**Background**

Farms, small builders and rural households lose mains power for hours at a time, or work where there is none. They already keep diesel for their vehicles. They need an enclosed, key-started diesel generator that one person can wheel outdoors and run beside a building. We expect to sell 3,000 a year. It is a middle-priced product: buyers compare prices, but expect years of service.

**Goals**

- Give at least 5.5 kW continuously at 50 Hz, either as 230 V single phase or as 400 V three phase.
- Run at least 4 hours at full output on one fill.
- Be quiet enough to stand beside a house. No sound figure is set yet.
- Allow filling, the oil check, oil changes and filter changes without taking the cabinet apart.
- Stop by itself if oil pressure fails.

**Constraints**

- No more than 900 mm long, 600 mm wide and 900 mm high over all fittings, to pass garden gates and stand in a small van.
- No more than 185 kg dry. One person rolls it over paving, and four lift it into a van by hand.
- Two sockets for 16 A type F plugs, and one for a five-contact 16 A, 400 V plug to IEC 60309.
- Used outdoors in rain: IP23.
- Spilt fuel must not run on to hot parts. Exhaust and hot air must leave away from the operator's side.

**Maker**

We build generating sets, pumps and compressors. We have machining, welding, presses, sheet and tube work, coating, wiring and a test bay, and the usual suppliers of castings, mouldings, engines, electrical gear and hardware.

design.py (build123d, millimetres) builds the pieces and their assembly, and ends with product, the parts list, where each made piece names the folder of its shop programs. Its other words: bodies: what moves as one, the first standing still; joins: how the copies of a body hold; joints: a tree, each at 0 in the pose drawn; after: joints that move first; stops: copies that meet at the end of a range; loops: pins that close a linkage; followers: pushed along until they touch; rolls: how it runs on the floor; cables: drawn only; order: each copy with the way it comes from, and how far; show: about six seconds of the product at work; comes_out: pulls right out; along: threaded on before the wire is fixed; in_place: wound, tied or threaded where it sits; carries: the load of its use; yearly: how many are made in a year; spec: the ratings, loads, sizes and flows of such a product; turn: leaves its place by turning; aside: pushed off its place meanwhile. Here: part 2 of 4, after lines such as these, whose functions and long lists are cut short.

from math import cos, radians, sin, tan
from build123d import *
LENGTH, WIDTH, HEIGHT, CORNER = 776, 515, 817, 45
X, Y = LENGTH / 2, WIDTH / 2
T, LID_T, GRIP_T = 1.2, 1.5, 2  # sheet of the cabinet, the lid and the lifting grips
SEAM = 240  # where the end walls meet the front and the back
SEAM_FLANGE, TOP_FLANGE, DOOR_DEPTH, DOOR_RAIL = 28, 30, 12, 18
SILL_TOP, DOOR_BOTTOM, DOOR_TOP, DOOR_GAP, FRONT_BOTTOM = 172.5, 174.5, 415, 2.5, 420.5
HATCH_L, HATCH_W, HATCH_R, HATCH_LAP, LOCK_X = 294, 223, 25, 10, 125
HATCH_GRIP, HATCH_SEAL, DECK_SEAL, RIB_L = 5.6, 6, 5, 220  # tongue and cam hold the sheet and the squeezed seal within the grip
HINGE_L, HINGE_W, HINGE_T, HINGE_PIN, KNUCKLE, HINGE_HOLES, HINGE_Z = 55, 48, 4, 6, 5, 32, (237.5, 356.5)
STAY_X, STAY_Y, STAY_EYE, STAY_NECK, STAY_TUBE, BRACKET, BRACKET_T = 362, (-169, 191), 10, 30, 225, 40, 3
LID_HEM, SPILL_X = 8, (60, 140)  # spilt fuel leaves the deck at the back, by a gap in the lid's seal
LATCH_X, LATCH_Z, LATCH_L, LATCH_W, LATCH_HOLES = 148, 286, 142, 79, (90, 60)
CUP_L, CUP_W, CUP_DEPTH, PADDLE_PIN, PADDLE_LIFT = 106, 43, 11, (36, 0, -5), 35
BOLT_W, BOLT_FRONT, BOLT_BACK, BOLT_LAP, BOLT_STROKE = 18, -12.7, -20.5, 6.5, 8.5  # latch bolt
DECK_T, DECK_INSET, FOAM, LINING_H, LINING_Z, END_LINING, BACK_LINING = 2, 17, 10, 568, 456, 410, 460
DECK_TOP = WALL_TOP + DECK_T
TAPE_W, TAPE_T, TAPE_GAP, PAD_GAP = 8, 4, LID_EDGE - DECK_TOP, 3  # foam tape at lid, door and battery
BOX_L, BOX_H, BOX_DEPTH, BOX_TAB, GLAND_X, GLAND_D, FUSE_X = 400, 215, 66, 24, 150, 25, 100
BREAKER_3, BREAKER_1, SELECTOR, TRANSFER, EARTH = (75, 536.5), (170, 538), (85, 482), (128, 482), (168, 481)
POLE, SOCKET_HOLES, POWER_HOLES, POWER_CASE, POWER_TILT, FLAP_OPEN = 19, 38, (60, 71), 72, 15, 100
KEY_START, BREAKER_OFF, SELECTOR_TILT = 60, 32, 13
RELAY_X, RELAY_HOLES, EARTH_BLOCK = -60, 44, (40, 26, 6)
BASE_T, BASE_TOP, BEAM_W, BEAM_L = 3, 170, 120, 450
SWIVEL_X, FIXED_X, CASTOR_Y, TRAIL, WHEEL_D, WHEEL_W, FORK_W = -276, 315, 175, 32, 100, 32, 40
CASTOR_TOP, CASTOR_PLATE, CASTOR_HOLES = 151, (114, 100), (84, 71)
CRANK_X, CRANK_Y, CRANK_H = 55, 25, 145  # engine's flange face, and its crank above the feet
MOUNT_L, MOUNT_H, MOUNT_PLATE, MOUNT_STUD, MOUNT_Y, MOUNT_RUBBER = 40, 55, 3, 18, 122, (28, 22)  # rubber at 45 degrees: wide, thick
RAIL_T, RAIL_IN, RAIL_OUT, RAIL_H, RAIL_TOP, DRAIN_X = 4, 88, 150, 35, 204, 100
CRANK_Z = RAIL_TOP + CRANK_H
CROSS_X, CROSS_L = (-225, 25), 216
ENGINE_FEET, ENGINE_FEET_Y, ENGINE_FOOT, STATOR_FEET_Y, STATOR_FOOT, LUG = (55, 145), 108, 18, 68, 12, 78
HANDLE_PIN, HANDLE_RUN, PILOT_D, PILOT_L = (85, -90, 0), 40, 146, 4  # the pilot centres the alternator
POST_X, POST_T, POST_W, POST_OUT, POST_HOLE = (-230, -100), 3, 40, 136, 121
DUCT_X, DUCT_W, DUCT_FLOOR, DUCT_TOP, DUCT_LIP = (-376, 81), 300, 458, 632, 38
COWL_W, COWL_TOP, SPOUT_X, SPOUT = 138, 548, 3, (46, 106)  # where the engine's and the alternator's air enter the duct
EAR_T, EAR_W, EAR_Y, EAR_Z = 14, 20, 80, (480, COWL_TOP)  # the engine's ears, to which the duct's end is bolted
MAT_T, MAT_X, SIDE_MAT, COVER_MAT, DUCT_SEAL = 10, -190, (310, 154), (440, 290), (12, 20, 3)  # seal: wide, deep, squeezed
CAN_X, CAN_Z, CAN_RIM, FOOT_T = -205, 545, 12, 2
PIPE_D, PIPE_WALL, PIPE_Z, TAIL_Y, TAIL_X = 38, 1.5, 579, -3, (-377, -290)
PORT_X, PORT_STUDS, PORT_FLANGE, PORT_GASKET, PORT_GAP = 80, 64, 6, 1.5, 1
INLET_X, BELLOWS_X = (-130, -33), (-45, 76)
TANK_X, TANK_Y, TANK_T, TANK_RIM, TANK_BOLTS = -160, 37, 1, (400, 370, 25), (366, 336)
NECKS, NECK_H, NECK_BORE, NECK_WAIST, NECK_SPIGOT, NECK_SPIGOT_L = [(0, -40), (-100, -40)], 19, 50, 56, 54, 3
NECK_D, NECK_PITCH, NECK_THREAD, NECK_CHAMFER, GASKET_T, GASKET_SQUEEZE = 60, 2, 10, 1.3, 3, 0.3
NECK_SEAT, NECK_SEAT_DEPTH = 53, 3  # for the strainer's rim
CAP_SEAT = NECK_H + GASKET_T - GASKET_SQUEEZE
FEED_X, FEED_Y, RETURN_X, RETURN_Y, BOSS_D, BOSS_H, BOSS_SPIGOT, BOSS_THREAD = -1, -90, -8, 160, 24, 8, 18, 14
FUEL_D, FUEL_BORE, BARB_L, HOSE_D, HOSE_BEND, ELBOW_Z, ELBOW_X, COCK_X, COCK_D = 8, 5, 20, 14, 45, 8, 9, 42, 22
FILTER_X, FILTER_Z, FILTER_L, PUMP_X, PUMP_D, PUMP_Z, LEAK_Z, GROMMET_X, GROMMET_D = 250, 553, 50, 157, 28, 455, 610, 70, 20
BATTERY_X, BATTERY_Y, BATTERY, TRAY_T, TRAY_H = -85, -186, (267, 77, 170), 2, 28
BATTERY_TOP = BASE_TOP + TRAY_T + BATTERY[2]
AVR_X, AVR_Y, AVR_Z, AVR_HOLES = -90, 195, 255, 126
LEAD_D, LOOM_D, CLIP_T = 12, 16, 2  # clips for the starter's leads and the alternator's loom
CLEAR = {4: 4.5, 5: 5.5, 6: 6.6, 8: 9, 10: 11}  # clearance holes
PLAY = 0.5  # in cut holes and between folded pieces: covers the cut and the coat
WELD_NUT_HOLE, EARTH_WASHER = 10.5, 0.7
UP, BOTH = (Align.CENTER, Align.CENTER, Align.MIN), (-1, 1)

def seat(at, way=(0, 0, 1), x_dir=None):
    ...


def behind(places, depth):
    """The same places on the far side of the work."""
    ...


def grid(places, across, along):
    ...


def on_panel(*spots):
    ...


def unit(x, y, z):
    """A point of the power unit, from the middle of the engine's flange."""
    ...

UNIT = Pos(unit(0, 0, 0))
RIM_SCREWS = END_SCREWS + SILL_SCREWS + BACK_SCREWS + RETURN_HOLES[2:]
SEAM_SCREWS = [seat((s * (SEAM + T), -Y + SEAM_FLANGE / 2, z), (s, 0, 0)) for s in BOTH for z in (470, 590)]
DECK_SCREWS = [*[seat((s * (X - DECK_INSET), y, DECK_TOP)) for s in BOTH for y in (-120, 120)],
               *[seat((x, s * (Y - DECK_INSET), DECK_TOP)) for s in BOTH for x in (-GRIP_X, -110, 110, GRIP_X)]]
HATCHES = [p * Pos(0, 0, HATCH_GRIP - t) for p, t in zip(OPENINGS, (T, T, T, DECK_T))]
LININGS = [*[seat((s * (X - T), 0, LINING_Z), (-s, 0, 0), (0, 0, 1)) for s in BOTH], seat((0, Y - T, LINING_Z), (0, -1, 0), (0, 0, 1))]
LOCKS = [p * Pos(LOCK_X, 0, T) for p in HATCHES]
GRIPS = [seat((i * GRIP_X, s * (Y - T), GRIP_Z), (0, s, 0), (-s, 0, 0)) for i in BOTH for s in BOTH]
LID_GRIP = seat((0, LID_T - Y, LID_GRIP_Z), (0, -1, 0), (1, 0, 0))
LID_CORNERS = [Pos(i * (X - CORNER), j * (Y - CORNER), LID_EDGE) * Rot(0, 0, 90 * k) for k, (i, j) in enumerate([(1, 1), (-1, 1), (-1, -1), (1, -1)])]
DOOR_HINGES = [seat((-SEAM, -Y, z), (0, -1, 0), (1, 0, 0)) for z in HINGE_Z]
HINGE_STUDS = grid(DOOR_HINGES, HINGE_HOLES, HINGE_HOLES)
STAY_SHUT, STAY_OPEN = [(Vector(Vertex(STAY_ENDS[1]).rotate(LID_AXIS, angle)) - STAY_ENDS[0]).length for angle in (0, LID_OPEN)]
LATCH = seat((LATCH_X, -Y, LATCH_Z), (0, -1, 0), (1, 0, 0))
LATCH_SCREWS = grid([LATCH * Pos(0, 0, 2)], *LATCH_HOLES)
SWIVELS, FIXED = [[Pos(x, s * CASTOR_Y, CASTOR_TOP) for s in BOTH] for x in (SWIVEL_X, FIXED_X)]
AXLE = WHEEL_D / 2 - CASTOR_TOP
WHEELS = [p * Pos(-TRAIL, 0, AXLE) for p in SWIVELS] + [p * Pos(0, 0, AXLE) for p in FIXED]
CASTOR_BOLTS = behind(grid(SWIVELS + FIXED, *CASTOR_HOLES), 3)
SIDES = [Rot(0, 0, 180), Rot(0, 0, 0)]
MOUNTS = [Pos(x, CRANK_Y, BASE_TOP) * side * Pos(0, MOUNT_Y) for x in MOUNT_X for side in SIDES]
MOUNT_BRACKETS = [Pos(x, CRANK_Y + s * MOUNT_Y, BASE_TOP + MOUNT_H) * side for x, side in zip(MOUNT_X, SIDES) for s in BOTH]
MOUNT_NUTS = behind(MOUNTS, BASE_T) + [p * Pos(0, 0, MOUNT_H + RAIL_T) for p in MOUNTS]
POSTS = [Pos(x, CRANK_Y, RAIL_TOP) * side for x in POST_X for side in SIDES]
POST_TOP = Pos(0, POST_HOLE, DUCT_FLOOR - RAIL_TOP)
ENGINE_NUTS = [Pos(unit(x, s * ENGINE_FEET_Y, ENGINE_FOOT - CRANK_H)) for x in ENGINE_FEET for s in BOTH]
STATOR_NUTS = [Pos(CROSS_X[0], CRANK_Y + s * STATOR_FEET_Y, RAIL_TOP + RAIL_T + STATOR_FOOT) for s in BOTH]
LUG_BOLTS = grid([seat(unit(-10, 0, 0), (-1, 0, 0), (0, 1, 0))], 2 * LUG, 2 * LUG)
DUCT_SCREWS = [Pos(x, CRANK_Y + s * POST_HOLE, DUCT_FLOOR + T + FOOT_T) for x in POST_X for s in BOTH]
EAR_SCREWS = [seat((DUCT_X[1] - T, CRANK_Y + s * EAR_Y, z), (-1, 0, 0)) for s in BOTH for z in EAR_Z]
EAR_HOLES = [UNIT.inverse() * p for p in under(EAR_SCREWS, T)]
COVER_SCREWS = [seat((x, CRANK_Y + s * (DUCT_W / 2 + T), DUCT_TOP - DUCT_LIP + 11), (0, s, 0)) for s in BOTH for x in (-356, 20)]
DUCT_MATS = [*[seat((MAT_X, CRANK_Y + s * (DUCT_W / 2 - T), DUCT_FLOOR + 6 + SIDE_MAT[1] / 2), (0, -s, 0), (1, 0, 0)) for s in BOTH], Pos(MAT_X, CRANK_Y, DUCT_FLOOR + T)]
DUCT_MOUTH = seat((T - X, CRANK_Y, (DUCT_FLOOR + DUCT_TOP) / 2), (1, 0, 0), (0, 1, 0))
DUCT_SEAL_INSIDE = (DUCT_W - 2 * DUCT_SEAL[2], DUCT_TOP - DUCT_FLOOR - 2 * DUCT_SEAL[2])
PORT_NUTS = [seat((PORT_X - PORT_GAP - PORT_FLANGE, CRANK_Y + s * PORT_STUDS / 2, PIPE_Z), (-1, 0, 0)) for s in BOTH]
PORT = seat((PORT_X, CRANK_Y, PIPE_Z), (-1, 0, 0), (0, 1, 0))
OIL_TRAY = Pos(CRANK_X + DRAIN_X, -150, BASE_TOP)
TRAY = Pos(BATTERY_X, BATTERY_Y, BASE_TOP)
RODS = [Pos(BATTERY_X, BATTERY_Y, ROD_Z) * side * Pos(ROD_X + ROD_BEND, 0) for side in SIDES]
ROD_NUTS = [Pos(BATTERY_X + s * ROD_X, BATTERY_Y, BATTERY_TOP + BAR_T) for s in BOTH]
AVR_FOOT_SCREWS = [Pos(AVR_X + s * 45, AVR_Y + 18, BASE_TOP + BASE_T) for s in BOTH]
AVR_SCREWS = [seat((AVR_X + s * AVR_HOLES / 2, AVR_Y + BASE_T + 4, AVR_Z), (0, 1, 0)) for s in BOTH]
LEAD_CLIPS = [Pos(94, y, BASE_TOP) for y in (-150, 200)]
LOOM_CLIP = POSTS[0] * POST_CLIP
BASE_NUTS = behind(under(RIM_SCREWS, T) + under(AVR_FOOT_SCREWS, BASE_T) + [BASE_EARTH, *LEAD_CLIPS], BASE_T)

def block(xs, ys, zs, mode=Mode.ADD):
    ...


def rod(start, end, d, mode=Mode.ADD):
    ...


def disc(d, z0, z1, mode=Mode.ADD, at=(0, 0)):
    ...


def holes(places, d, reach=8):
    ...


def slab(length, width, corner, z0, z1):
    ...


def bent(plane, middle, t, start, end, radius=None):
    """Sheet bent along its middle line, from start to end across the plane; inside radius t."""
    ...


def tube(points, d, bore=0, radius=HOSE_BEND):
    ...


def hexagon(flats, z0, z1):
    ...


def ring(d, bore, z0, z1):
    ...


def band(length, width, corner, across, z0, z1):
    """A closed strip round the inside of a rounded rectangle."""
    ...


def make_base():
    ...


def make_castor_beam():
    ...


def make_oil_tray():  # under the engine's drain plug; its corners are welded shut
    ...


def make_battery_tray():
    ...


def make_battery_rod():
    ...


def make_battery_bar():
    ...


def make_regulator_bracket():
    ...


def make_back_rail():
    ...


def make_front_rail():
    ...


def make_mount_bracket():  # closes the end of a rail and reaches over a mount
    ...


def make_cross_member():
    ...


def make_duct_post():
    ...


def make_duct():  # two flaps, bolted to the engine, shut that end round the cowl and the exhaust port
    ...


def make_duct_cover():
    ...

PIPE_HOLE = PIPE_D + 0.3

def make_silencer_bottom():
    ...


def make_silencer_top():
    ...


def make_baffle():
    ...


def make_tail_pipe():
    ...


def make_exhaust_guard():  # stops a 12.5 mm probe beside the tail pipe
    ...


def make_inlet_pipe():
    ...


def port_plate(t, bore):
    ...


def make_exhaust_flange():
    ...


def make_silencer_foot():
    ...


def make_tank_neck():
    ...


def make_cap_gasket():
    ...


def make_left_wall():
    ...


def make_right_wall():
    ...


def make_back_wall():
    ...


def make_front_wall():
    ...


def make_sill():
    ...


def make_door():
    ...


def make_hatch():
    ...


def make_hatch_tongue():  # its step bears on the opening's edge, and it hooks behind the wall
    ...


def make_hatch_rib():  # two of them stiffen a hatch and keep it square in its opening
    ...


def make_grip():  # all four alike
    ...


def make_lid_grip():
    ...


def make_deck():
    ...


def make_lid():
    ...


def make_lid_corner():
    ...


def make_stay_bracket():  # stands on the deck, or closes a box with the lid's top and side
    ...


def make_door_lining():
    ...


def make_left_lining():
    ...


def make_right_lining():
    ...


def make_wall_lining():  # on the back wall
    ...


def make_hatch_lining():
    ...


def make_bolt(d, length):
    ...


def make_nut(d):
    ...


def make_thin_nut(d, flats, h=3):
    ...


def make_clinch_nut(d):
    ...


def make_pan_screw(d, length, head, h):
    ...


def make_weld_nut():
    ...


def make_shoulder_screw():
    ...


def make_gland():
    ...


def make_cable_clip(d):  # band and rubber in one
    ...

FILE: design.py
# ---- Bought: castors, mounts, hinges, latch and locks

def castor_plate():
    with BuildPart() as plate:
        add(slab(*CASTOR_PLATE, 6, -3, 0))
        holes(grid([Pos()], *CASTOR_HOLES), CLEAR[8])
    return plate.part

def castor_legs(x, shoulders):
    """Two legs from their shoulders down to the axle at x, with the axle bolt and its nut."""
    with BuildPart() as legs:
        for s in BOTH:
            with BuildSketch(Plane.XZ.offset(s * (FORK_W / 2 + 1.25))):
                with Locations((x, AXLE)):
                    Circle(15)
                Polygon(*shoulders, align=None)
                make_hull()
            extrude(amount=1.25, both=True)
            block((x - 14, x + 14), (s * (FORK_W / 2 + 1), s * (FORK_W / 2 + 4)), (AXLE, max(z for _, z in shoulders)))  # pressed rib
            block((x - 11.5, x + 11.5), (s * FORK_W / 2, s * (FORK_W / 2 + 1.5)), (AXLE + 16, max(z for _, z in shoulders) - 3), Mode.SUBTRACT)
            rod((x, s * (FORK_W / 2 + 1), AXLE), (x, s * (FORK_W / 2 + 4), AXLE), 28)
            add(seat((x, s * (FORK_W / 2 + 4), AXLE), (0, s, 0), (1, 0, 0)) * hexagon(14, 0, 6.5))
        rod((x, -FORK_W / 2 - 12, AXLE), (x, FORK_W / 2 + 5, AXLE), 8)
    return legs.part


def make_swivel_plate():
    with BuildPart() as plate:
        add(castor_plate())
        disc(50, -15, -3)  # upper race
        disc(12, -27, -15)  # king pin, riveted under the fork
        disc(18, -29, -26.7)
    return plate.part


def make_swivel_fork():
    with BuildPart() as fork:
        add(castor_legs(-TRAIL, [(-TRAIL - 15, -24), (-TRAIL - 15, -50), (16, -68), (25, -45), (25, -24)]))
        add(bent(Plane.XZ, [(-30, -42), (-50, -42), (-112, -70)], 3, -FORK_W / 2 - 2, FORK_W / 2 + 2))  # brake pedal, drawn released and in one with the fork
        block((-TRAIL - 15, 25), (-FORK_W / 2 - 2.5, FORK_W / 2 + 2.5), (-26.5, -24))
        block((22.5, 25), (-FORK_W / 2, FORK_W / 2), (-45, -24))
        disc(42, -24, -15.1)  # lower race
        disc(12.2, -27, -15, Mode.SUBTRACT)
    return fork.part


def make_fixed_fork():
    with BuildPart() as fork:
        add(castor_plate())
        add(castor_legs(0, [(-49, -3), (-49, -12), (49, -12), (49, -3)]))
    return fork.part


def make_wheel():
    with BuildPart() as wheel:
        rod((0, -WHEEL_W / 2, 0), (0, WHEEL_W / 2, 0), WHEEL_D)
        fillet(wheel.edges().filter_by(GeomType.CIRCLE), 7)
        for s in BOTH:
            for d, depth in (78, 1), (74, 2.5), (62, 4), (58, 6):  # rim and web lie in from the tread
                rod((0, s * (WHEEL_W / 2 - depth), 0), (0, s * WHEEL_W, 0), d, Mode.SUBTRACT)
        rod((0, 0.2 - FORK_W / 2, 0), (0, FORK_W / 2 - 0.2, 0), 28)
        holes([seat((0, 0, 0), (0, 1, 0))], 8.2, FORK_W)
    return wheel.part


MOUNT_FOOT = Pos(0, 10, MOUNT_PLATE / 2) * Rot(45, 0, 0)  # the lower plate's slope, from its bend; the rubber leans toward the engine


def make_mount_plate():
    _, y, z = MOUNT_FOOT.position
    with BuildPart() as plate:
        add(bent(Plane.YZ, [(-18, z), (y, z), (y + 28, z + 28)], MOUNT_PLATE, -MOUNT_L / 2, MOUNT_L / 2))
        disc(10, -MOUNT_STUD, 0)
    return plate.part


def make_mount_top():
    _, y, z = (MOUNT_FOOT * Pos(0, 4, MOUNT_RUBBER[1] + MOUNT_PLATE)).position
    top = MOUNT_H - MOUNT_PLATE / 2
    with BuildPart() as plate:
        add(bent(Plane.YZ, [(-18, top), (y + top - z, top), (y, z)], MOUNT_PLATE, -MOUNT_L / 2, MOUNT_L / 2))
        disc(10, MOUNT_H, MOUNT_H + MOUNT_STUD)
    return plate.part


def make_mount_rubber():
    return MOUNT_FOOT * Pos(0, 20, MOUNT_PLATE / 2) * slab(MOUNT_L, MOUNT_RUBBER[0], 3, 0, MOUNT_RUBBER[1])


def make_hinge_leaf(s, studs):
    """The fixed leaf (s is -1) carries the pin. Door hinges have studs behind, lid hinges holes."""
    pitch, free = HINGE_L / 5, KNUCKLE + 0.3
    with BuildPart() as leaf:
        add(slab(HINGE_W, HINGE_L, 4, 0, HINGE_T))
        block((s * free, -s * HINGE_W), (-HINGE_L, HINGE_L), (0, HINGE_T), Mode.SUBTRACT)
        for k in (-2, 0, 2) if s < 0 else (-1, 1):
            ys = (k * pitch - pitch / 2 + 0.1, k * pitch + pitch / 2 - 0.1)
            rod((0, ys[0], HINGE_PIN), (0, ys[1], HINGE_PIN), 2 * KNUCKLE)
            block((0, s * free), ys, (HINGE_PIN - KNUCKLE + 0.5, HINGE_T))
        rod((0, 1 - HINGE_L / 2, HINGE_PIN), (0, HINGE_L / 2 - 1, HINGE_PIN), 4 if s < 0 else 4.1, Mode.ADD if s < 0 else Mode.SUBTRACT)
        for j in BOTH:
            spot = (s * HINGE_HOLES / 2, j * HINGE_HOLES / 2)
            disc(5, -9, 0, at=spot) if studs else disc(CLEAR[5], 0, HINGE_T, Mode.SUBTRACT, spot)
    return leaf.part


def stay_eye(z, neck):
    half = STAY_EYE / 2 - 0.1
    disc(8, z, z + neck)
    rod((-half, 0, z), (half, 0, z), 16)
    rod((-half, 0, z), (half, 0, z), 6.1, Mode.SUBTRACT)


def make_stay_sleeve():  # the gas spring's tube, at the lid
    end = STAY_SHUT - STAY_NECK
    with BuildPart() as sleeve:
        disc(18, end - STAY_TUBE, end)
        disc(16, end - STAY_TUBE + 10, end - 3, Mode.SUBTRACT)  # the rod's guide stops the piston
        disc(8.1, end - STAY_TUBE, end - 3, Mode.SUBTRACT)
        stay_eye(STAY_SHUT, -STAY_NECK)
    return sleeve.part


def make_stay_slider():  # its rod and piston
    piston = STAY_OPEN - STAY_NECK - STAY_TUBE + 10
    with BuildPart() as slider:
        stay_eye(0, piston)
        disc(15.9, piston, piston + 8)
    return slider.part


BOLT_TIP = SEAM + BOLT_LAP - LATCH_X
FINGER_Z = -19  # the paddle's finger, which draws the bolt back

def make_latch_housing():
    with BuildPart() as housing:
        with BuildSketch():
            with BuildLine():
                a, b = LATCH_HOLES[0] / 2 + 2, LATCH_W / 2
                ends = [ThreePointArc((s * a, s * b), (s * LATCH_L / 2, 0), (s * a, -s * b)) for s in BOTH]
                Line(ends[0] @ 1, ends[1] @ 0)
                Line(ends[1] @ 1, ends[0] @ 0)
            make_face()
        extrude(amount=2)
        add(slab(CUP_L + 3, CUP_W + 3, CUP_W / 2 + 1, -CUP_DEPTH - 1.5, 0))
        block((10 - BOLT_STROKE - 3, 75), (-BOLT_W / 2 - 2, BOLT_W / 2 + 2), (BOLT_BACK - 2, -CUP_DEPTH))  # the bolt's guide, with its spring inside
        block((10 - BOLT_STROKE, 75), (-BOLT_W / 2 - 0.15, BOLT_W / 2 + 0.15), (BOLT_BACK - 0.15, BOLT_FRONT + 0.15), Mode.SUBTRACT)
        add(slab(CUP_L, CUP_W, CUP_W / 2 - 0.5, -CUP_DEPTH, 2), mode=Mode.SUBTRACT)
        block((-CUP_L / 2 + 11, -16), (-5, 5), (-CUP_DEPTH, -CUP_DEPTH + 6))  # the spring's channel
        block((24, 40), (-4.5, 4.5), (BOLT_FRONT, -CUP_DEPTH), Mode.SUBTRACT)
        x, _, z = PADDLE_PIN
        rod((x, -CUP_W / 2, z), (x, CUP_W / 2, z), 3)
        holes(grid([Pos()], *LATCH_HOLES), CLEAR[5])
    return housing.part


def make_latch_paddle():
    x, _, z = PADDLE_PIN
    with BuildPart() as paddle:
        add(Pos(8, 0) * slab(80, 36, 17.5, -2, 0))
        block((-15, -40), (-20, 20), (-2, 0), Mode.SUBTRACT)
        block((-15, 0), (-18, 18), (-2, 0))
        for s in BOTH:
            block((-15, 10), (s * 16, s * 18), (-CUP_DEPTH, -2))  # ribs that rest on the cup's floor
        rod((x, -16, z), (x, 16, z), 7)
        block((x - 1.5, x + 1.5), (-4, 4), (FINGER_Z, z))
        rod((x, -4, FINGER_Z), (x, 4, FINGER_Z), 3)
        rod((x, -20, z), (x, 20, z), 3.1, Mode.SUBTRACT)
    return paddle.part


def make_latch_bolt():
    with BuildPart() as bolt:
        with BuildSketch(Plane.XZ):  # the sloping nose rides over the wall's edge
            Polygon((10, BOLT_FRONT), (10, BOLT_BACK), (BOLT_TIP - 9, BOLT_BACK), (BOLT_TIP, BOLT_FRONT - 0.8), (BOLT_TIP, BOLT_FRONT), align=None)
        extrude(amount=BOLT_W / 2, both=True)
        block((PADDLE_PIN[0] - 1.5, PADDLE_PIN[0] + 12), (-4.5, 4.5), (BOLT_BACK, BOLT_FRONT), Mode.SUBTRACT)
    return bolt.part


def make_lock_barrel():
    with BuildPart() as lock:
        disc(16, -10, 0)
        block((-8, 8), (-7, 7), (-10, 0), Mode.INTERSECT)
        disc(21, 0, 1.5)
        Hole(9.1 / 2)
    return lock.part


def make_lock_plug():
    with BuildPart() as plug:
        disc(9, -10, 1.5)
        block((-3, 3), (-3, 3), (-13, -10))
        block((-3.5, 3.5), (-0.75, 0.75), (-1, 1.5), Mode.SUBTRACT)  # for a screwdriver
    return plug.part


def make_lock_cam():
    face = -T - HATCH_GRIP
    with BuildPart() as cam:
        add(bent(Plane.XZ, [(-8, -11), (11, -11), (15, face - 1), (28, face - 1)], 2, -8, 8, 2))
        block((-3, 3), (-3, 3), (-13, -10), Mode.SUBTRACT)
        for s in BOTH:  # lead-ins, which draw the hatch on to its seal
            with BuildSketch(Plane.YZ.offset(11)):
                Polygon((s * 3, face), (s * 8, face), (s * 8, face - 1.7), align=None)
            extrude(amount=17, dir=(1, 0, 0), mode=Mode.SUBTRACT)
    return cam.part



TAPER = seat((0, 0, 0), (-1, 0, 0))
ROTOR_END, COWL_D = -302, 270
STATOR_TERMINALS, SOLENOID_Y, OIL_SWITCH = [(-68, z) for z in range(-42, 43, 12)], (113, 137), (30, -115, -30)
FUEL_VALVE = (PUMP_X + 35 - CRANK_X, FEED_Y - CRANK_Y, PUMP_Z - 30 - CRANK_Z)


def spigot(root, way, reach):
    """For an 8 mm hose, with a barb that its clip sits behind; bored to reach behind its root."""
    root, way = Vector(root), Vector(way)
    rod(root - way, root + way * (BARB_L - 6), FUEL_D)
    with Locations(seat(root + way * (BARB_L - 6), way)):
        Cone(FUEL_D / 2 + 0.6, FUEL_D / 2 - 0.2, 6, align=UP)
    rod(root - way * reach, root + way * BARB_L, FUEL_BORE, Mode.SUBTRACT)


def make_engine():
    port_x, port_z, pump_x, ear_x = PORT_X - CRANK_X, PIPE_Z - CRANK_Z, PUMP_X - CRANK_X, DUCT_X[1] - CRANK_X
    with BuildPart() as engine:
        block((0, 160), (-90, 90), (ENGINE_FOOT - CRANK_H, 105))  # crankcase
        fillet(engine.edges().filter_by(Axis.X).group_by(Axis.Z)[-1], 22)
        rod((157, 0, 0), (160, 0, 0), COWL_D)  # its end wall shuts the cowl and guards the flywheel
        block((157, 160), (-COWL_W / 2 - 1, COWL_W / 2 + 1), (105, COWL_D / 2), Mode.SUBTRACT)  # the air's way to the fins
        block((30, 160), (-128, 128), (-CRANK_H, ENGINE_FOOT - CRANK_H))  # feet
        disc(105, 105, 205, at=(95, 0))  # cylinder
        with Locations(*[(95, 0, z) for z in range(120, 200, 12)]):
            Box(125, 130, 3)  # its fins
        add(Pos(95, 0) * slab(130, 130, 12, 200, 290))  # head
        add(Pos(95, 0) * slab(110, 100, 25, 290, 375))  # valve cover
        fillet(engine.faces().sort_by(Axis.Z)[-1].edges(), 15)
        for s in BOTH:  # ears for the duct, beside the cowl's mouth
            block((ear_x, ear_x + EAR_T), (s * EAR_Y - EAR_W / 2, s * EAR_Y + EAR_W / 2), (80, EAR_Z[1] + EAR_W / 2 - CRANK_Z))
        holes(EAR_HOLES, 6, EAR_T)  # tapped M6
        block((port_x, 40), (-46, 46), (port_z - 28, port_z + 28))  # exhaust port and its studs
        rod((port_x, 0, port_z), (70, 0, port_z), PIPE_D - 2 * PIPE_WALL, Mode.SUBTRACT)
        for s in BOTH:
            rod((port_x, s * PORT_STUDS / 2, port_z), (port_x - 19, s * PORT_STUDS / 2, port_z), 8)
        for y, z in (FEED_Y - CRANK_Y, PUMP_Z - CRANK_Z), (RETURN_Y - CRANK_Y, LEAK_Z - CRANK_Z):  # injection pump and leak-off union
            disc(PUMP_D, z - 50, z + 15, at=(pump_x, y))
            block((pump_x - 11, pump_x + 11), (y, y / 3), (z - 47, z - 35))
            spigot((pump_x + PUMP_D / 2, y, z), (1, 0, 0), 8)
        rod(FUEL_VALVE, Vector(FUEL_VALVE) - (35, 0, 0), 22)  # solenoid valve: fuel flows while the stop relay feeds it
        rod((45, 125, 20), (160, 125, 20), 80)  # starter
        rod((70, 125, 80), (160, 125, 80), 46)  # its solenoid, with the battery's stud and the start relay's tab; both are insulated from the case
        for y in SOLENOID_Y:
            rod((58, y, 80), (70, y, 80), 6)
        block((60, 130), (90, 110), (-95, -35))  # charging module, wired to the starter as sold
        rod((130, -75, -80), (130, -120, -45), 24)  # dipstick
        rod((20, -85, -85), (20, -108, -85), 34)  # oil filter
        rod(OIL_SWITCH, Vector(OIL_SWITCH) + (0, 30, 0), 20)  # oil pressure switch
        rod((DRAIN_X, -120, -136), (DRAIN_X, -136, -136), 16)  # drain plug
        rod(HANDLE_PIN, Vector(HANDLE_PIN) + (0, -10, 0), 8)
        holes([Pos(x, s * ENGINE_FEET_Y, -CRANK_H) for x in ENGINE_FEET for s in BOTH], CLEAR[10], ENGINE_FOOT)
        add(TAPER * ring(PILOT_D - 0.05, PILOT_D - 20, 0, PILOT_L))
        holes(grid([TAPER], 2 * LUG, 2 * LUG), 8, 22)  # tapped M8
        rod((0, 0, 0), (160, 0, 0), 35.1, Mode.SUBTRACT)
    return engine.part


def make_engine_cowl():
    mouth, half, top = DUCT_X[1] + 1 - CRANK_X, COWL_W / 2, COWL_TOP - CRANK_Z
    with BuildPart() as cowl:
        rod((160, 0, 0), (270, 0, 0), COWL_D)  # round the flywheel
        block((160, 230), (-half - 1, half + 1), (110, top + 1))  # leads the air over the fins to the duct
        block((mouth, 160), (-half - 1, half + 1), (105, top))
        block((mouth, 229), (-half, half), (105, top), Mode.SUBTRACT)
        rod((160, 0, 0), (269, 0, 0), COWL_D - 2, Mode.SUBTRACT)  # room for flywheel and fan
        with Locations(seat((270, 0, 0), (1, 0, 0))):
            with PolarLocations(58, 18):
                Box(56, 9, 4, mode=Mode.SUBTRACT)  # guard
        rod((160, 0, 255), (232, 0, 255), 45)  # inlet pipe and air cleaner
        block((195, 205), (-15, 15), (199, 240))
        add(seat((232, 0, 255), (1, 0, 0), (0, 1, 0)) * slab(170, 140, 35, 0, 75))
    return cowl.part


def make_crankshaft():
    with BuildPart() as crank:
        rod((0, 0, 0), (165, 0, 0), 35)
        with Locations(TAPER):
            Cone(15, 10.5, 45, align=UP)  # 1:5 generator taper
        rod((-45, 0, 0), (-15, 0, 0), 10, Mode.SUBTRACT)  # tapped M10
        rod((161, 0, 0), (215, 0, 0), 250)  # flywheel and fan
        with Locations(seat((235, 0, 0), (1, 0, 0))):
            with PolarLocations(100, 18):
                Box(42, 3, 40, rotation=(0, 0, 25))
    return crank.part


def make_speed_handle():
    with BuildPart() as handle:
        rod((0, -1, 0), (0, -5, 0), 24)
        block((-6, 6), (-5, -1), (0, 45))
        rod((0, -5, 40), (0, -35, 40), 16)
        rod((0, 0, 0), (0, -6, 0), 8.1, Mode.SUBTRACT)
    return handle.part


def make_stator():
    foot_x, foot_z = CROSS_X[0] - CRANK_X, RAIL_T - CRANK_H
    with BuildPart() as stator:
        rod((0, 0, 0), (-300, 0, 0), 195)
        with Locations(TAPER):
            for turn in (45, 135):
                add(slab(2 * LUG * 2 ** 0.5 + 26, 26, 12, 0, 10), rotation=(0, 0, turn))  # lugs
            with PolarLocations(60, 12):
                with Locations((0, 0, 295)):
                    Box(40, 9, 12, mode=Mode.SUBTRACT)  # air inlets
        with Locations((SPOUT_X - CRANK_X, 0)):  # the fan blows up through this into the duct
            add(slab(SPOUT[0] + 6, SPOUT[1] + 6, 6, 70, DUCT_FLOOR - PLAY - CRANK_Z))
            add(slab(*SPOUT, 3, 60, DUCT_FLOOR - CRANK_Z), mode=Mode.SUBTRACT)
        block((foot_x - 13, foot_x + 13), (-84, 84), (foot_z, foot_z + STATOR_FOOT))
        block((foot_x - 13, foot_x + 13), (-45, 45), (foot_z, -80))
        block((-312, -300), (-80, -56), (-48, 48))  # terminal block; its contacts are shrouded plugs
        for y, z in STATOR_TERMINALS:
            rod((-312, y, z), (-320, y, z), 5)
        block((-314, -300), (28, 52), (-16, 16))  # brush holder
        for d, x0, x1 in (PILOT_D, 0, -8), (180, -8, -85), (121, -85, -260), (180, -260, -290), (25.1, -290, -300):
            rod((x0, 0, 0), (x1, 0, 0), d, Mode.SUBTRACT)
        holes(grid([TAPER], 2 * LUG, 2 * LUG), CLEAR[8], 10)
        holes([Pos(foot_x, s * STATOR_FEET_Y, foot_z) for s in BOTH], CLEAR[10], STATOR_FOOT)
    return stator.part


def make_bearing_cap():  # covers the turning bolt head
    with BuildPart() as cap:
        rod((-300, 0, 0), (-316, 0, 0), 40)
        rod((-300, 0, 0), (-314, 0, 0), 36, Mode.SUBTRACT)
    return cap.part


def make_rotor():
    with BuildPart() as rotor:
        for d, x0, x1 in (42, -2, -289.8), (170, -60, -64), (120, -90, -255), (25, -289.8, ROTOR_END):
            rod((x0, 0, 0), (x1, 0, 0), d)
        with Locations(TAPER):
            with PolarLocations(65, 12):
                with Locations((0, 0, 50)):
                    Box(38, 3, 20)  # fan
            Cone(14.99, 10.29, 47, align=UP, mode=Mode.SUBTRACT)  # the bolt draws it 0.02 tight on the taper
        rod((0, 0, 0), (ROTOR_END, 0, 0), 10.5, Mode.SUBTRACT)
    return rotor.part



def make_bellows():  # takes up the exhaust's growth and the silencer's height; its folds are drawn solid
    with BuildPart() as bellows:
        disc(PIPE_D, 12, BELLOWS_X[1] - BELLOWS_X[0])
        disc(PIPE_HOLE + 2 * PIPE_WALL, 0, 15)  # cuff
        for z in range(17, 85, 7):
            disc(50, z, z + 4)
        fillet([edge for edge in bellows.edges().filter_by(GeomType.CIRCLE) if edge.radius > 24], 1.8)
        disc(PIPE_HOLE, 0, INLET_X[1] - BELLOWS_X[0], Mode.SUBTRACT)
        Hole(PIPE_D / 2 - PIPE_WALL)
    return bellows.part


def make_fuel_cap(gauge=False):
    top = CAP_SEAT
    with BuildPart() as cap:
        disc(76, NECK_H - NECK_THREAD + 1, top + 5)
        with Locations((0, 0, NECK_H)):
            with PolarLocations(42, 12):
                Cylinder(7, 30, mode=Mode.SUBTRACT)
        disc(NECK_D, 0, top, Mode.SUBTRACT)
        if gauge:
            disc(50, top + 3.5, top + 5, Mode.SUBTRACT)  # dial
            disc(5, -70, top)
            disc(36, -95, -70)  # float
    return cap.part


def make_strainer():  # the mesh in its windows is left off
    ledge = NECK_H - NECK_SEAT_DEPTH
    with BuildPart() as basket:
        disc(NECK_SEAT - PLAY, ledge, ledge + 2)
        disc(NECK_BORE - 2, -55, ledge)
        disc(NECK_BORE - 5, -53, NECK_H, Mode.SUBTRACT)
        for turn in (0, 60, 120):
            with Locations((0, 0, -28)):
                Box(NECK_BORE, 18, 44, rotation=(0, 0, turn), mode=Mode.SUBTRACT)
    return basket.part


def make_tank_boss():
    with BuildPart() as boss:
        disc(BOSS_D, 0, BOSS_H)
        disc(BOSS_SPIGOT, -TANK_T, 0)
        Hole(BOSS_THREAD / 2)
    return boss.part


def make_elbow(cock=False):  # screwed into a boss with thread sealant; the swivel that aims it is left off
    root = COCK_X + COCK_D / 2 if cock else ELBOW_X
    with BuildPart() as elbow:
        disc(BOSS_THREAD, -BOSS_H - TANK_T, 0)
        add(slab(2 * ELBOW_X, 2 * ELBOW_X, 3, 0, 2 * ELBOW_Z))
        if cock:
            rod((0, 0, ELBOW_Z), (COCK_X, 0, ELBOW_Z), 13)
            disc(COCK_D, -2, 2 * ELBOW_Z, at=(COCK_X, 0))
            disc(12.05, -2, 2 * ELBOW_Z - 3, Mode.SUBTRACT, (COCK_X, 0))
        spigot((root, 0, ELBOW_Z), (1, 0, 0), root)
        disc(FUEL_BORE + 2, -BOSS_H - TANK_T, ELBOW_Z + 4, Mode.SUBTRACT)
    return elbow.part


def make_cock_lever():  # open while it points along the hose
    with BuildPart() as lever:
        disc(12, -4, 2 * ELBOW_Z - 3)
        block((-6, 26), (-2.5, 2.5), (-14, -4))
        holes([seat((0, 0, ELBOW_Z), (1, 0, 0))], FUEL_BORE)
    return lever.part


def make_fuel_filter():
    with BuildPart() as body:
        disc(32, -FILTER_L / 2, FILTER_L / 2)
        for s in BOTH:
            spigot((0, 0, s * FILTER_L / 2), (0, 0, s), FILTER_L / 2)
    return body.part


def make_grommet():
    with BuildPart() as grommet:
        disc(GROMMET_D, -DECK_T, 0)
        for z in (-DECK_T - 2, 0):
            disc(GROMMET_D + 5, z, z + 2)
        Hole(HOSE_D / 2)
    return grommet.part


def make_hose(points):  # fluoroelastomer, for the engine's heat
    return tube(points, HOSE_D, FUEL_D - 0.4)


def make_lid_seal():
    with BuildPart() as seal:
        add(band(LENGTH, WIDTH, CORNER, TAPE_W, 0, TAPE_T))
        block(SPILL_X, (0, Y), (0, TAPE_T), Mode.SUBTRACT)
    return seal.part


def make_hatch_seal(t=HATCH_SEAL, sheet=T):  # at its free thickness, about the middle of the gap
    middle = (sheet - HATCH_GRIP) / 2
    return band(HATCH_L - 2, HATCH_W - 2, HATCH_R - 1, TAPE_W, middle - t / 2, middle + t / 2)


def make_duct_seal():  # a soft collar on the wall, in which the duct's mouth can move
    across, depth, _ = DUCT_SEAL
    return band(*[size + 2 * across for size in DUCT_SEAL_INSIDE], across + 2, across, 0, depth)


def make_tape(length):
    return slab(length, TAPE_W, 0, 0, TAPE_T)


BATTERY_POLES = [(110, -27), (-110, -27)]  # the cables' lugs are left off


def make_battery():
    with BuildPart() as battery:
        add(slab(*BATTERY[:2], 5, 0, BATTERY[2]))
        chamfer(battery.faces().sort_by(Axis.Z)[0].edges(), 2)
        for spot in BATTERY_POLES:
            disc(12, BATTERY[2], BATTERY[2] + 16, at=spot)
    return battery.part


def make_regulator():
    with BuildPart() as avr:
        with BuildSketch():
            with Locations((0, 45)):
                Circle(100)
                Circle(62, mode=Mode.SUBTRACT)
            with Locations((0, -30)):
                Rectangle(108, 70, mode=Mode.INTERSECT)
        extrude(amount=28)
        for s in BOTH:
            add(Pos(s * (AVR_HOLES / 2 - 4), -5) * slab(28, 32, 6, 0, 4))
        holes([Pos(s * AVR_HOLES / 2, 0) for s in BOTH], CLEAR[6])
    return avr.part


# ---- Bought: panel gear, with the panel's face at z = 0

TERMINALS = {  # depth of the case behind the panel, and the places of the terminals on it
    "Key switch": (32, [(-5, -3), (5, -3), (0, 5)]),
    "Remote switch": (18, [(0, -6), (0, 6)]),
    "Oil lamp": (22, [(-3, 0), (3, 0)]),
    "Meter": (28, [(-12, 0), (12, 0)]),
    "Protector": (30, [(-8, 0), (8, 0)]),
    "Main breaker": (38, [(0, 15), (0, -15)]),
    "Phase breaker": (0, [(k * POLE, s * 15) for s in (1, -1) for k in (-1, 0, 1)]),
    "Selector": (22, [(0, -9), (0, 0), (0, 9)]),
    "Transfer socket": (14, [(-5, 0), (5, 0), (0, 5), (0, -5)]),  # the four of its eight that are wired
    "Fuse holder": (30, [(-3, 0), (3, 0)]),
    "Stop relay": (30, [(x, 0) for x in (-15, -5, 5, 15)]),  # plus, minus, oil switch, fuel valve
    "Socket": (26, [(-9.5, 0), (9.5, 0), (0, -13)]),
    "Power socket": (26, [(-15 * sin(radians(72 * k)), -15 * cos(radians(72 * k))) for k in range(5)]),  # IEC 60309-2: earth, L1, L2, L3, N, clockwise from the front
}
TERMINAL_L = 8


def case(name, d=None, size=None):
    """The round or square case of a piece of panel gear, with its terminals."""
    depth, spots = TERMINALS[name]
    if d:
        disc(d, -depth, 0)
    if size:
        block((-size[0] / 2, size[0] / 2), (-size[1] / 2, size[1] / 2), (-depth, size[2]))
    for spot in spots:
        disc(3, -depth - TERMINAL_L, -depth, at=spot)


def snaps(width):
    for s in BOTH:
        add(Pos(s * (width / 2 - 0.3), 0) * slab(1.6, 8, 0, -T - 3, -T))


def make_key_switch():
    with BuildPart() as switch:
        case("Key switch", d=22)
        disc(38, 0, 1.5)
        disc(24, 1.5, 10)
        with Locations((0, 0, 1.5)):
            with PolarLocations(12.2, 24):
                Cylinder(0.8, 8.5, align=UP, mode=Mode.SUBTRACT)  # knurl
        disc(14.2, -6, 10, Mode.SUBTRACT)
    return switch.part


def make_key_barrel():
    with BuildPart() as barrel:
        disc(14, -6, 14)
        block((-1, 1), (-4, 4), (0, 14), Mode.SUBTRACT)
    return barrel.part


def make_remote_switch():  # rocker and case in one
    with BuildPart() as switch:
        case("Remote switch", size=(21.8, 26.8, 0))
        with BuildSketch(Plane.YZ):
            Polygon((-15, 0), (15, 0), (15, 1.5), (-15, 9), align=None)
        extrude(amount=13.5, both=True)
        snaps(22)
    return switch.part


def make_oil_lamp():
    with BuildPart() as lamp:
        case("Oil lamp", d=12)
        disc(14, 0, 7)
    return lamp.part


def make_meter():
    with BuildPart() as meter:
        case("Meter", size=(51.8, 40.8, 0))
        add(slab(56, 45, 2, 0, 2))
        block((-24, 24), (-18.5, 18.5), (-1, 2), Mode.SUBTRACT)
        snaps(52)
    return meter.part


def make_fuse_holder():
    with BuildPart() as holder:
        case("Fuse holder", d=12)
        disc(16, 0, 12)
    return holder.part


def make_stop_relay():  # feeds the fuel valve for 10 s after the key is turned, and then only while there is oil pressure
    with BuildPart() as relay:
        case("Stop relay", size=(60, 30, -T))
        for s in BOTH:
            disc(5, -13, 0, Mode.SUBTRACT, (s * RELAY_HOLES / 2, 0))  # M5 inserts
    return relay.part


EARTH_WAYS = [(s * 14, y) for s in BOTH for y in (-9, -3, 3, 9)]


def make_earth_block():  # a screw terminal for each earth wire
    with BuildPart() as earth:
        add(slab(*EARTH_BLOCK[:2], 2, 0, EARTH_BLOCK[2]))
        Hole(CLEAR[6] / 2)
        for spot in EARTH_WAYS:
            disc(5, EARTH_BLOCK[2], EARTH_BLOCK[2] + 3, at=spot)
    return earth.part


def make_protector():  # reset button and case in one
    with BuildPart() as protector:
        case("Protector", size=(28, 15, -T))
        disc(12, -T, 4)
        disc(7, 4, 7)
    return protector.part


LEVER_Z = 3  # a lever's pivot above the face that it stands on


def lever_room(x, z):
    block((x - 3.1, x + 3.1), (-4.6, 4.6), (z - 2, z + 9), Mode.SUBTRACT)


def make_main_breaker():
    with BuildPart() as breaker:
        case("Main breaker", size=(POLE, 50, -T))
        disc(12, -T, LEVER_Z + 0.5)
        lever_room(0, 0)
    return breaker.part


BREAKER_FACE = 36.5


def make_phase_breaker():
    with BuildPart() as breaker:
        case("Phase breaker")
        for k in (-1, 0, 1):
            add(Pos(k * POLE, 0) * slab(POLE, 50, 0.6, 0, BREAKER_FACE))
            disc(17, BREAKER_FACE, BREAKER_FACE + LEVER_Z, at=(k * POLE, 0))
            lever_room(k * POLE, BREAKER_FACE)
        for s in BOTH:
            disc(5, 0, 12, Mode.SUBTRACT, (s * POLE, 0))  # M5 inserts
    return breaker.part

def make_lever(poles=1, tilt=BREAKER_OFF / 2):
    tip = (11 * sin(radians(tilt)), 11 * cos(radians(tilt)))
    xs = [(k - (poles - 1) / 2) * POLE for k in range(poles)]
    with BuildPart() as lever:
        for x in xs:
            rod((x - 3, 0, 0), (x + 3, 0, 0), 9)
            rod((x, 0, 0), (x, *tip), 4.5)
        if poles > 1:
            rod((xs[0] - 3, *tip), (xs[-1] + 3, *tip), 5)  # tie bar
    return lever.part


def make_selector():
    with BuildPart() as switch:
        case("Selector", size=(17.5, 29, -T))
        disc(12, -T, LEVER_Z + 2)
        lever_room(0, 0)
    return switch.part


def make_transfer_socket():
    with BuildPart() as socket:
        case("Transfer socket", d=20)
        disc(24, 0, 2)
        disc(20, 2, 4)
        disc(17, -2, 4, Mode.SUBTRACT)
        with Locations((0, 0, -2)):
            with PolarLocations(5.5, 7):
                Cylinder(0.9, 5, align=UP)
            Cylinder(0.9, 5, align=UP)
    return socket.part


FLAP_PIN, POWER_PIN = (0, 30, 13), (0, 41, 32)
POWER_AXIS = Pos(0, -1, 0) * Rot(POWER_TILT, 0, 0)


def flap_ears(pin, half):
    """Two ears and the pin of a sprung flap."""
    _, y, z = pin
    for s in BOTH:
        block((s * (half - 3), s * half), (y - 10, y + 4), (z - 13, z))
        rod((s * (half - 3), y, z), (s * half, y, z), 8)
    rod((-half, y, z), (half, y, z), 2.5)


def flap_knuckle(pin, half):
    _, y, z = pin
    rod((3.2 - half, y, z), (half - 3.2, y, z), 8)
    rod((-half, y, z), (half, y, z), 2.6, Mode.SUBTRACT)


def make_socket():  # type F (CEE 7/3): well 39 x 17.5, pins 19 apart
    with BuildPart() as socket:
        case("Socket", d=42)
        add(slab(50, 50, 2, 0, 3))
        disc(43, 3, FLAP_PIN[2])
        flap_ears(FLAP_PIN, 12)
        disc(39, FLAP_PIN[2] - 17.5, FLAP_PIN[2], Mode.SUBTRACT)
        for s in BOTH:
            disc(5.5, -24, 0, Mode.SUBTRACT, (s * 9.5, 0))
        holes(grid([Pos()], SOCKET_HOLES, SOCKET_HOLES), CLEAR[4])
    return socket.part


def make_socket_flap():
    z = FLAP_PIN[2]
    with BuildPart() as flap:
        disc(43, z, z + 2.5)
        block((-12, 12), (-25, FLAP_PIN[1] - 4.5), (z + 1, z + 5))
        block((-8.8, 8.8), (20, FLAP_PIN[1]), (z + 1, z + 4))
        flap_knuckle(FLAP_PIN, 12)
    return flap.part


def make_power_socket():  # IEC 60309-2, 16 A, 3P+N+E: groove 57.3 / 46.4 x 38, contacts on 26.5, the 7 mm earth pin and the key at six o'clock
    face, floor = POWER_PIN[2], POWER_PIN[2] - 38
    with BuildPart() as barrel:
        disc(62, -10, face)
        disc(65, face - 12, face - 5)
        block((-5.5, 5.5), (-35, -25), (-10, face))
        block((-15, 15), (20, POWER_PIN[1] + 3), (-14, face - 9))
        flap_ears(POWER_PIN, 15)
    with BuildPart() as room:
        add(ring(57.3, 46.4, floor, face))
        block((-3.3, 3.3), (-32.5, -27), (floor, face))
        with Locations((0, 0, floor)):
            with PolarLocations(26.5 / 2, 5, start_angle=-90):
                Cylinder(3, face - floor, align=UP)
        disc(8, floor, face, at=(0, -26.5 / 2))
    with BuildPart() as socket:
        add(POWER_AXIS * barrel.part)
        split(bisect_by=Plane.XY)
        add(slab(80, 97, 6, 0, 3))
        case("Power socket", d=POWER_CASE)
        add(POWER_AXIS * room.part, mode=Mode.SUBTRACT)
        holes(grid([Pos()], *POWER_HOLES), CLEAR[4], 3)
    return socket.part


def make_power_flap():
    z = POWER_PIN[2]
    with BuildPart() as flap:
        disc(65, z, z + 5)
        disc(48, z + 4, z + 5, Mode.SUBTRACT)
        add(Pos(0, -33) * slab(26, 16, 4, z + 1, z + 4))
        block((-11.8, 11.8), (28, POWER_PIN[1]), (z + 1, z + 4))
        flap_knuckle(POWER_PIN, 15)
    return POWER_AXIS * flap.part


LEVERS = [on_panel(spot)[0] * Pos(0, 0, z + LEVER_Z) for spot, z in ((BREAKER_1, 0), (BREAKER_3, BREAKER_FACE), (SELECTOR, 0))]

if __name__ == "__main__":
    m5_bolt, m6_bolt, m6_long, engine_bolt, stator_bolt = make_bolt(5, 10), make_bolt(6, 12), make_bolt(6, 16), make_bolt(10, 40), make_bolt(10, 30)
    castor_bolt, lug_bolt, weld_nut, toothed_washer = make_bolt(8, 16), make_bolt(8, 25), make_weld_nut(), ring(11, 6.4, 0, EARTH_WASHER)
    m5_nut, m6_nut, m8_nut, m10_nut, m5_clinch, m6_clinch = *map(make_nut, (5, 6, 8, 10)), *map(make_clinch_nut, (5, 6))
    m4_screw, m5_screw, m4_lock_nut, m5_lock_nut = make_pan_screw(4, 12, 8, 3.1), make_pan_screw(5, 10, 9.5, 3.7), make_thin_nut(4, 7, 5), make_thin_nut(5, 8, 6.2)
    bracket, sleeve, slider, shoulder_screw = make_stay_bracket(), make_stay_sleeve(), make_stay_slider(), make_shoulder_screw()
    gland, gland_nut, boss, plug = make_gland(), make_thin_nut(GLAND_D, 32, 6), make_tank_boss(), make_lock_plug()
    round_nut, lock_nut, clip = ring(18, 12, 0, 3), make_thin_nut(16, 19), ring(HOSE_D + 1.6, HOSE_D, 0, 8)
    beam, cross, post, battery_rod = make_castor_beam(), make_cross_member(), make_duct_post(), make_battery_rod()
    neck, gasket, foot, grip, corner = make_tank_neck(), make_cap_gasket(), make_silencer_foot(), make_grip(), make_lid_corner()
    hatch, tongue, rib, hatch_lining, hatch_seal = make_hatch(), make_hatch_tongue(), make_hatch_rib(), make_hatch_lining(), make_hatch_seal()
    mount_top, mount_bracket, mat, boot, lead_clip = make_mount_top(), make_mount_bracket(), slab(*SIDE_MAT, 0, 0, MAT_T), ring(20, 11.6, 0, 28), make_cable_clip(LEAD_D)
    swivel_plate, swivel_fork, fixed_fork, wheel = make_swivel_plate(), make_swivel_fork(), make_fixed_fork(), make_wheel()
    mount_plate, mount_rubber, barrel, cam = make_mount_plate(), make_mount_rubber(), make_lock_barrel(), make_lock_cam()
    door_leaves, lid_leaves = [[make_hinge_leaf(s, studs) for s in BOTH] for studs in (True, False)]
    protector, socket, flap = make_protector(), make_socket(), make_socket_flap()
    assembly = Compound(children=[
        Pos() * make_base(),  # Base-1
        *[p * m6_clinch for p in BASE_NUTS],  # Base nut
        *[Pos(x, 0, CASTOR_TOP) * beam for x in (SWIVEL_X, FIXED_X)],  # Castor beam
        *[p * weld_nut for p in behind(CASTOR_BOLTS, 3 + BASE_T)],  # Weld nut
        *[p * swivel_plate for p in SWIVELS],  # Swivel plate
        *[p * swivel_fork for p in SWIVELS],  # Swivel fork
        *[p * wheel for p in WHEELS[:2]],  # Swivel wheel
        *[p * fixed_fork for p in FIXED],  # Fixed fork
        *[p * wheel for p in WHEELS[2:]],  # Fixed wheel
        *[p * castor_bolt for p in CASTOR_BOLTS],  # Castor bolt
        *[p * mount_plate for p in MOUNTS],  # Mount plate
        *[p * mount_top for p in MOUNTS],  # Mount top
        *[p * mount_rubber for p in MOUNTS],  # Mount rubber
        *[p * m10_nut for p in MOUNT_NUTS],  # Mount nut
        Pos() * make_front_rail(),  # Front rail-1
        Pos() * make_back_rail(),  # Back rail-1
        *[p * mount_bracket for p in MOUNT_BRACKETS],  # Mount bracket
        *[Pos(x, CRANK_Y, RAIL_TOP) * cross for x in CROSS_X],  # Cross member
        *[p * post for p in POSTS],  # Duct post
        *[p * m6_clinch for p in behind([q * POST_TOP for q in POSTS], POST_T)],  # Post nut
        UNIT * make_engine(),  # Engine-1
        UNIT * make_engine_cowl(),  # Engine cowl-1
        UNIT * make_crankshaft(),  # Crankshaft-1
        Pos(unit(*HANDLE_PIN)) * make_speed_handle(),  # Speed handle-1
        UNIT * make_stator(),  # Stator-1
        UNIT * make_rotor(),  # Rotor-1
        seat(unit(ROTOR_END, 0, 0), (-1, 0, 0)) * make_bolt(10, 280),  # Rotor bolt-1
        UNIT * make_bearing_cap(),  # Bearing cap-1
        *[p * lug_bolt for p in LUG_BOLTS],  # Lug bolt
        *[p * engine_bolt for p in behind(ENGINE_NUTS, ENGINE_FOOT + RAIL_T)],  # Engine bolt
        *[p * stator_bolt for p in behind(STATOR_NUTS, STATOR_FOOT + RAIL_T)],  # Stator bolt
        *[p * m10_nut for p in ENGINE_NUTS + STATOR_NUTS],  # Foot nut
        Pos() * make_duct(),  # Duct-1
        Pos() * make_duct_cover(),  # Duct cover-1
        *[p * mat for p in DUCT_MATS],  # Duct mat
        Pos(sum(DUCT_X) / 2, CRANK_Y, DUCT_TOP - T) * slab(*COVER_MAT, 0, -MAT_T, 0),  # Cover mat-1
        DUCT_MOUTH * make_duct_seal(),  # Duct seal-1
        *[p * m6_bolt for p in DUCT_SCREWS + EAR_SCREWS],  # Duct screw
        *[p * m6_bolt for p in COVER_SCREWS],  # Cover screw
        *[p * m6_clinch for p in behind(COVER_SCREWS, 2 * T)],  # Duct nut
        Pos(CAN_X, CRANK_Y, CAN_Z) * make_silencer_top(),  # Silencer top-1
        Pos(CAN_X, CRANK_Y, CAN_Z) * Rot(180, 0, 0) * make_silencer_bottom(),  # Silencer bottom-1
        seat((CAN_X, CRANK_Y, CAN_Z - PLAY), (1, 0, 0), (0, 1, 0)) * make_baffle(),  # Baffle-1
        seat((TAIL_X[0], TAIL_Y, PIPE_Z), (1, 0, 0)) * make_tail_pipe(),  # Tail pipe-1
        seat((TAIL_X[0], TAIL_Y, PIPE_Z), (1, 0, 0)) * make_exhaust_guard(),  # Exhaust guard-1
        seat((INLET_X[0], CRANK_Y, PIPE_Z), (1, 0, 0)) * make_inlet_pipe(),  # Inlet pipe-1
        seat((BELLOWS_X[0], CRANK_Y, PIPE_Z), (1, 0, 0)) * make_bellows(),  # Bellows-1
        PORT * Pos(0, 0, PORT_GAP) * make_exhaust_flange(),  # Exhaust flange-1
        PORT * port_plate(PORT_GASKET, PIPE_D),  # Exhaust gasket-1
        *[p * m8_nut for p in PORT_NUTS],  # Port nut
        *[Pos(x, CRANK_Y, DUCT_FLOOR + T) * foot for x in POST_X],  # Silencer foot
        OIL_TRAY * make_oil_tray(),  # Oil tray-1
        *[p * lead_clip for p in LEAD_CLIPS],  # Lead clip
        LOOM_CLIP * make_cable_clip(LOOM_D),  # Loom clip-1
        *[p * Pos(0, 0, CLIP_T) * m6_long for p in (*LEAD_CLIPS, LOOM_CLIP)],  # Clip screw
        behind([LOOM_CLIP], POST_T)[0] * m6_nut,  # Clip nut-1
        TRAY * make_battery_tray(),  # Battery tray-1
        *[TRAY * side * seat((0, BATTERY[1] / 2 + PAD_GAP, 11), (0, -1, 0), (1, 0, 0)) * make_tape(250) for side in SIDES],  # Battery pad
        TRAY * Pos(0, 0, TRAY_T) * make_battery(),  # Battery-1
        *[TRAY * Pos(*spot, TRAY_T + BATTERY[2]) * boot for spot in BATTERY_POLES],  # Pole boot
        *[p * battery_rod for p in RODS],  # Battery rod
        Pos(BATTERY_X, BATTERY_Y, BATTERY_TOP) * make_battery_bar(),  # Battery bar-1
        *[p * m6_nut for p in ROD_NUTS],  # Rod nut
        Pos() * make_regulator_bracket(),  # Regulator bracket-1
        seat((AVR_X, AVR_Y + BASE_T, AVR_Z), (0, 1, 0), (-1, 0, 0)) * make_regulator(),  # Regulator-1
        *[p * m6_bolt for p in AVR_FOOT_SCREWS + AVR_SCREWS],  # Regulator screw
        *[p * m6_clinch for p in behind(AVR_SCREWS, 4 + BASE_T)],  # Bracket nut
        Pos() * make_left_wall(),  # Left wall-1
        Pos() * make_right_wall(),  # Right wall-1
        Pos() * make_back_wall(),  # Back wall-1
        Pos() * make_front_wall(),  # Front wall-1
        Pos() * make_sill(),  # Sill-1
        seat((0, DOOR_RAIL + TAPE_GAP - Y, SILL_TOP + T + TAPE_W / 2), (0, -1, 0), (1, 0, 0)) * make_tape(2 * SEAM - 20),  # Door buffer-1
        *[p * m6_bolt for p in RIM_SCREWS],  # Rim screw
        *[p * m6_bolt for p in SEAM_SCREWS],  # Seam screw
        *[p * m6_clinch for p in behind(SEAM_SCREWS, 3 * T)],  # Seam nut
        *[p * grip for p in GRIPS],  # Grip
        *[p * hatch for p in HATCHES],  # Hatch
        *[p * tongue for p in HATCHES],  # Hatch tongue
        *[p * side * rib for p in HATCHES for side in SIDES],  # Hatch rib
        *[p * hatch_seal for p in HATCHES[:3]],  # Hatch seal
        HATCHES[3] * make_hatch_seal(DECK_SEAL, DECK_T),  # Deck seal-1
        *[p * hatch_lining for p in behind(HATCHES, 0)],  # Hatch lining
        *[p * barrel for p in LOCKS],  # Lock barrel
        *[p * plug for p in LOCKS],  # Lock plug
        *[p * lock_nut for p in behind(LOCKS, T)],  # Lock nut
        *[p * cam for p in LOCKS],  # Lock cam
        Pos() * make_door(),  # Door-1
        seat((-65, T - Y, (DOOR_BOTTOM + DOOR_TOP) / 2), (0, 1, 0), (1, 0, 0)) * make_door_lining(),  # Door lining-1
        *[p * door_leaves[0] for p in DOOR_HINGES],  # Door hinge fixed leaf
        *[p * door_leaves[1] for p in DOOR_HINGES],  # Door hinge moving leaf
        *[p * m5_nut for p in behind(HINGE_STUDS, T)],  # Stud nut
        LATCH * make_latch_housing(),  # Latch housing-1
        LATCH * make_latch_paddle(),  # Latch paddle-1
        LATCH * make_latch_bolt(),  # Latch bolt-1
        *[p * m5_bolt for p in LATCH_SCREWS],  # Latch screw
        *[p * m5_nut for p in behind(LATCH_SCREWS, 2 + T)],  # Latch nut
        Pos() * make_deck(),  # Deck-1
        *[p * m6_bolt for p in DECK_SCREWS],  # Deck screw
        *[p * m6_clinch for p in behind(DECK_SCREWS, DECK_T + T)],  # Wall nut
        Pos(0, 0, DECK_TOP) * make_lid_seal(),  # Lid seal-1
        Pos() * make_lid(),  # Lid-1

        *[p * corner for p in LID_CORNERS],  # Lid corner

        LID_GRIP * make_lid_grip(),  # Lid grip-1
        LININGS[0] * make_left_lining(),  # Left lining-1
        LININGS[1] * make_right_lining(),  # Right lining-1
        LININGS[2] * make_wall_lining(),  # Wall lining-1
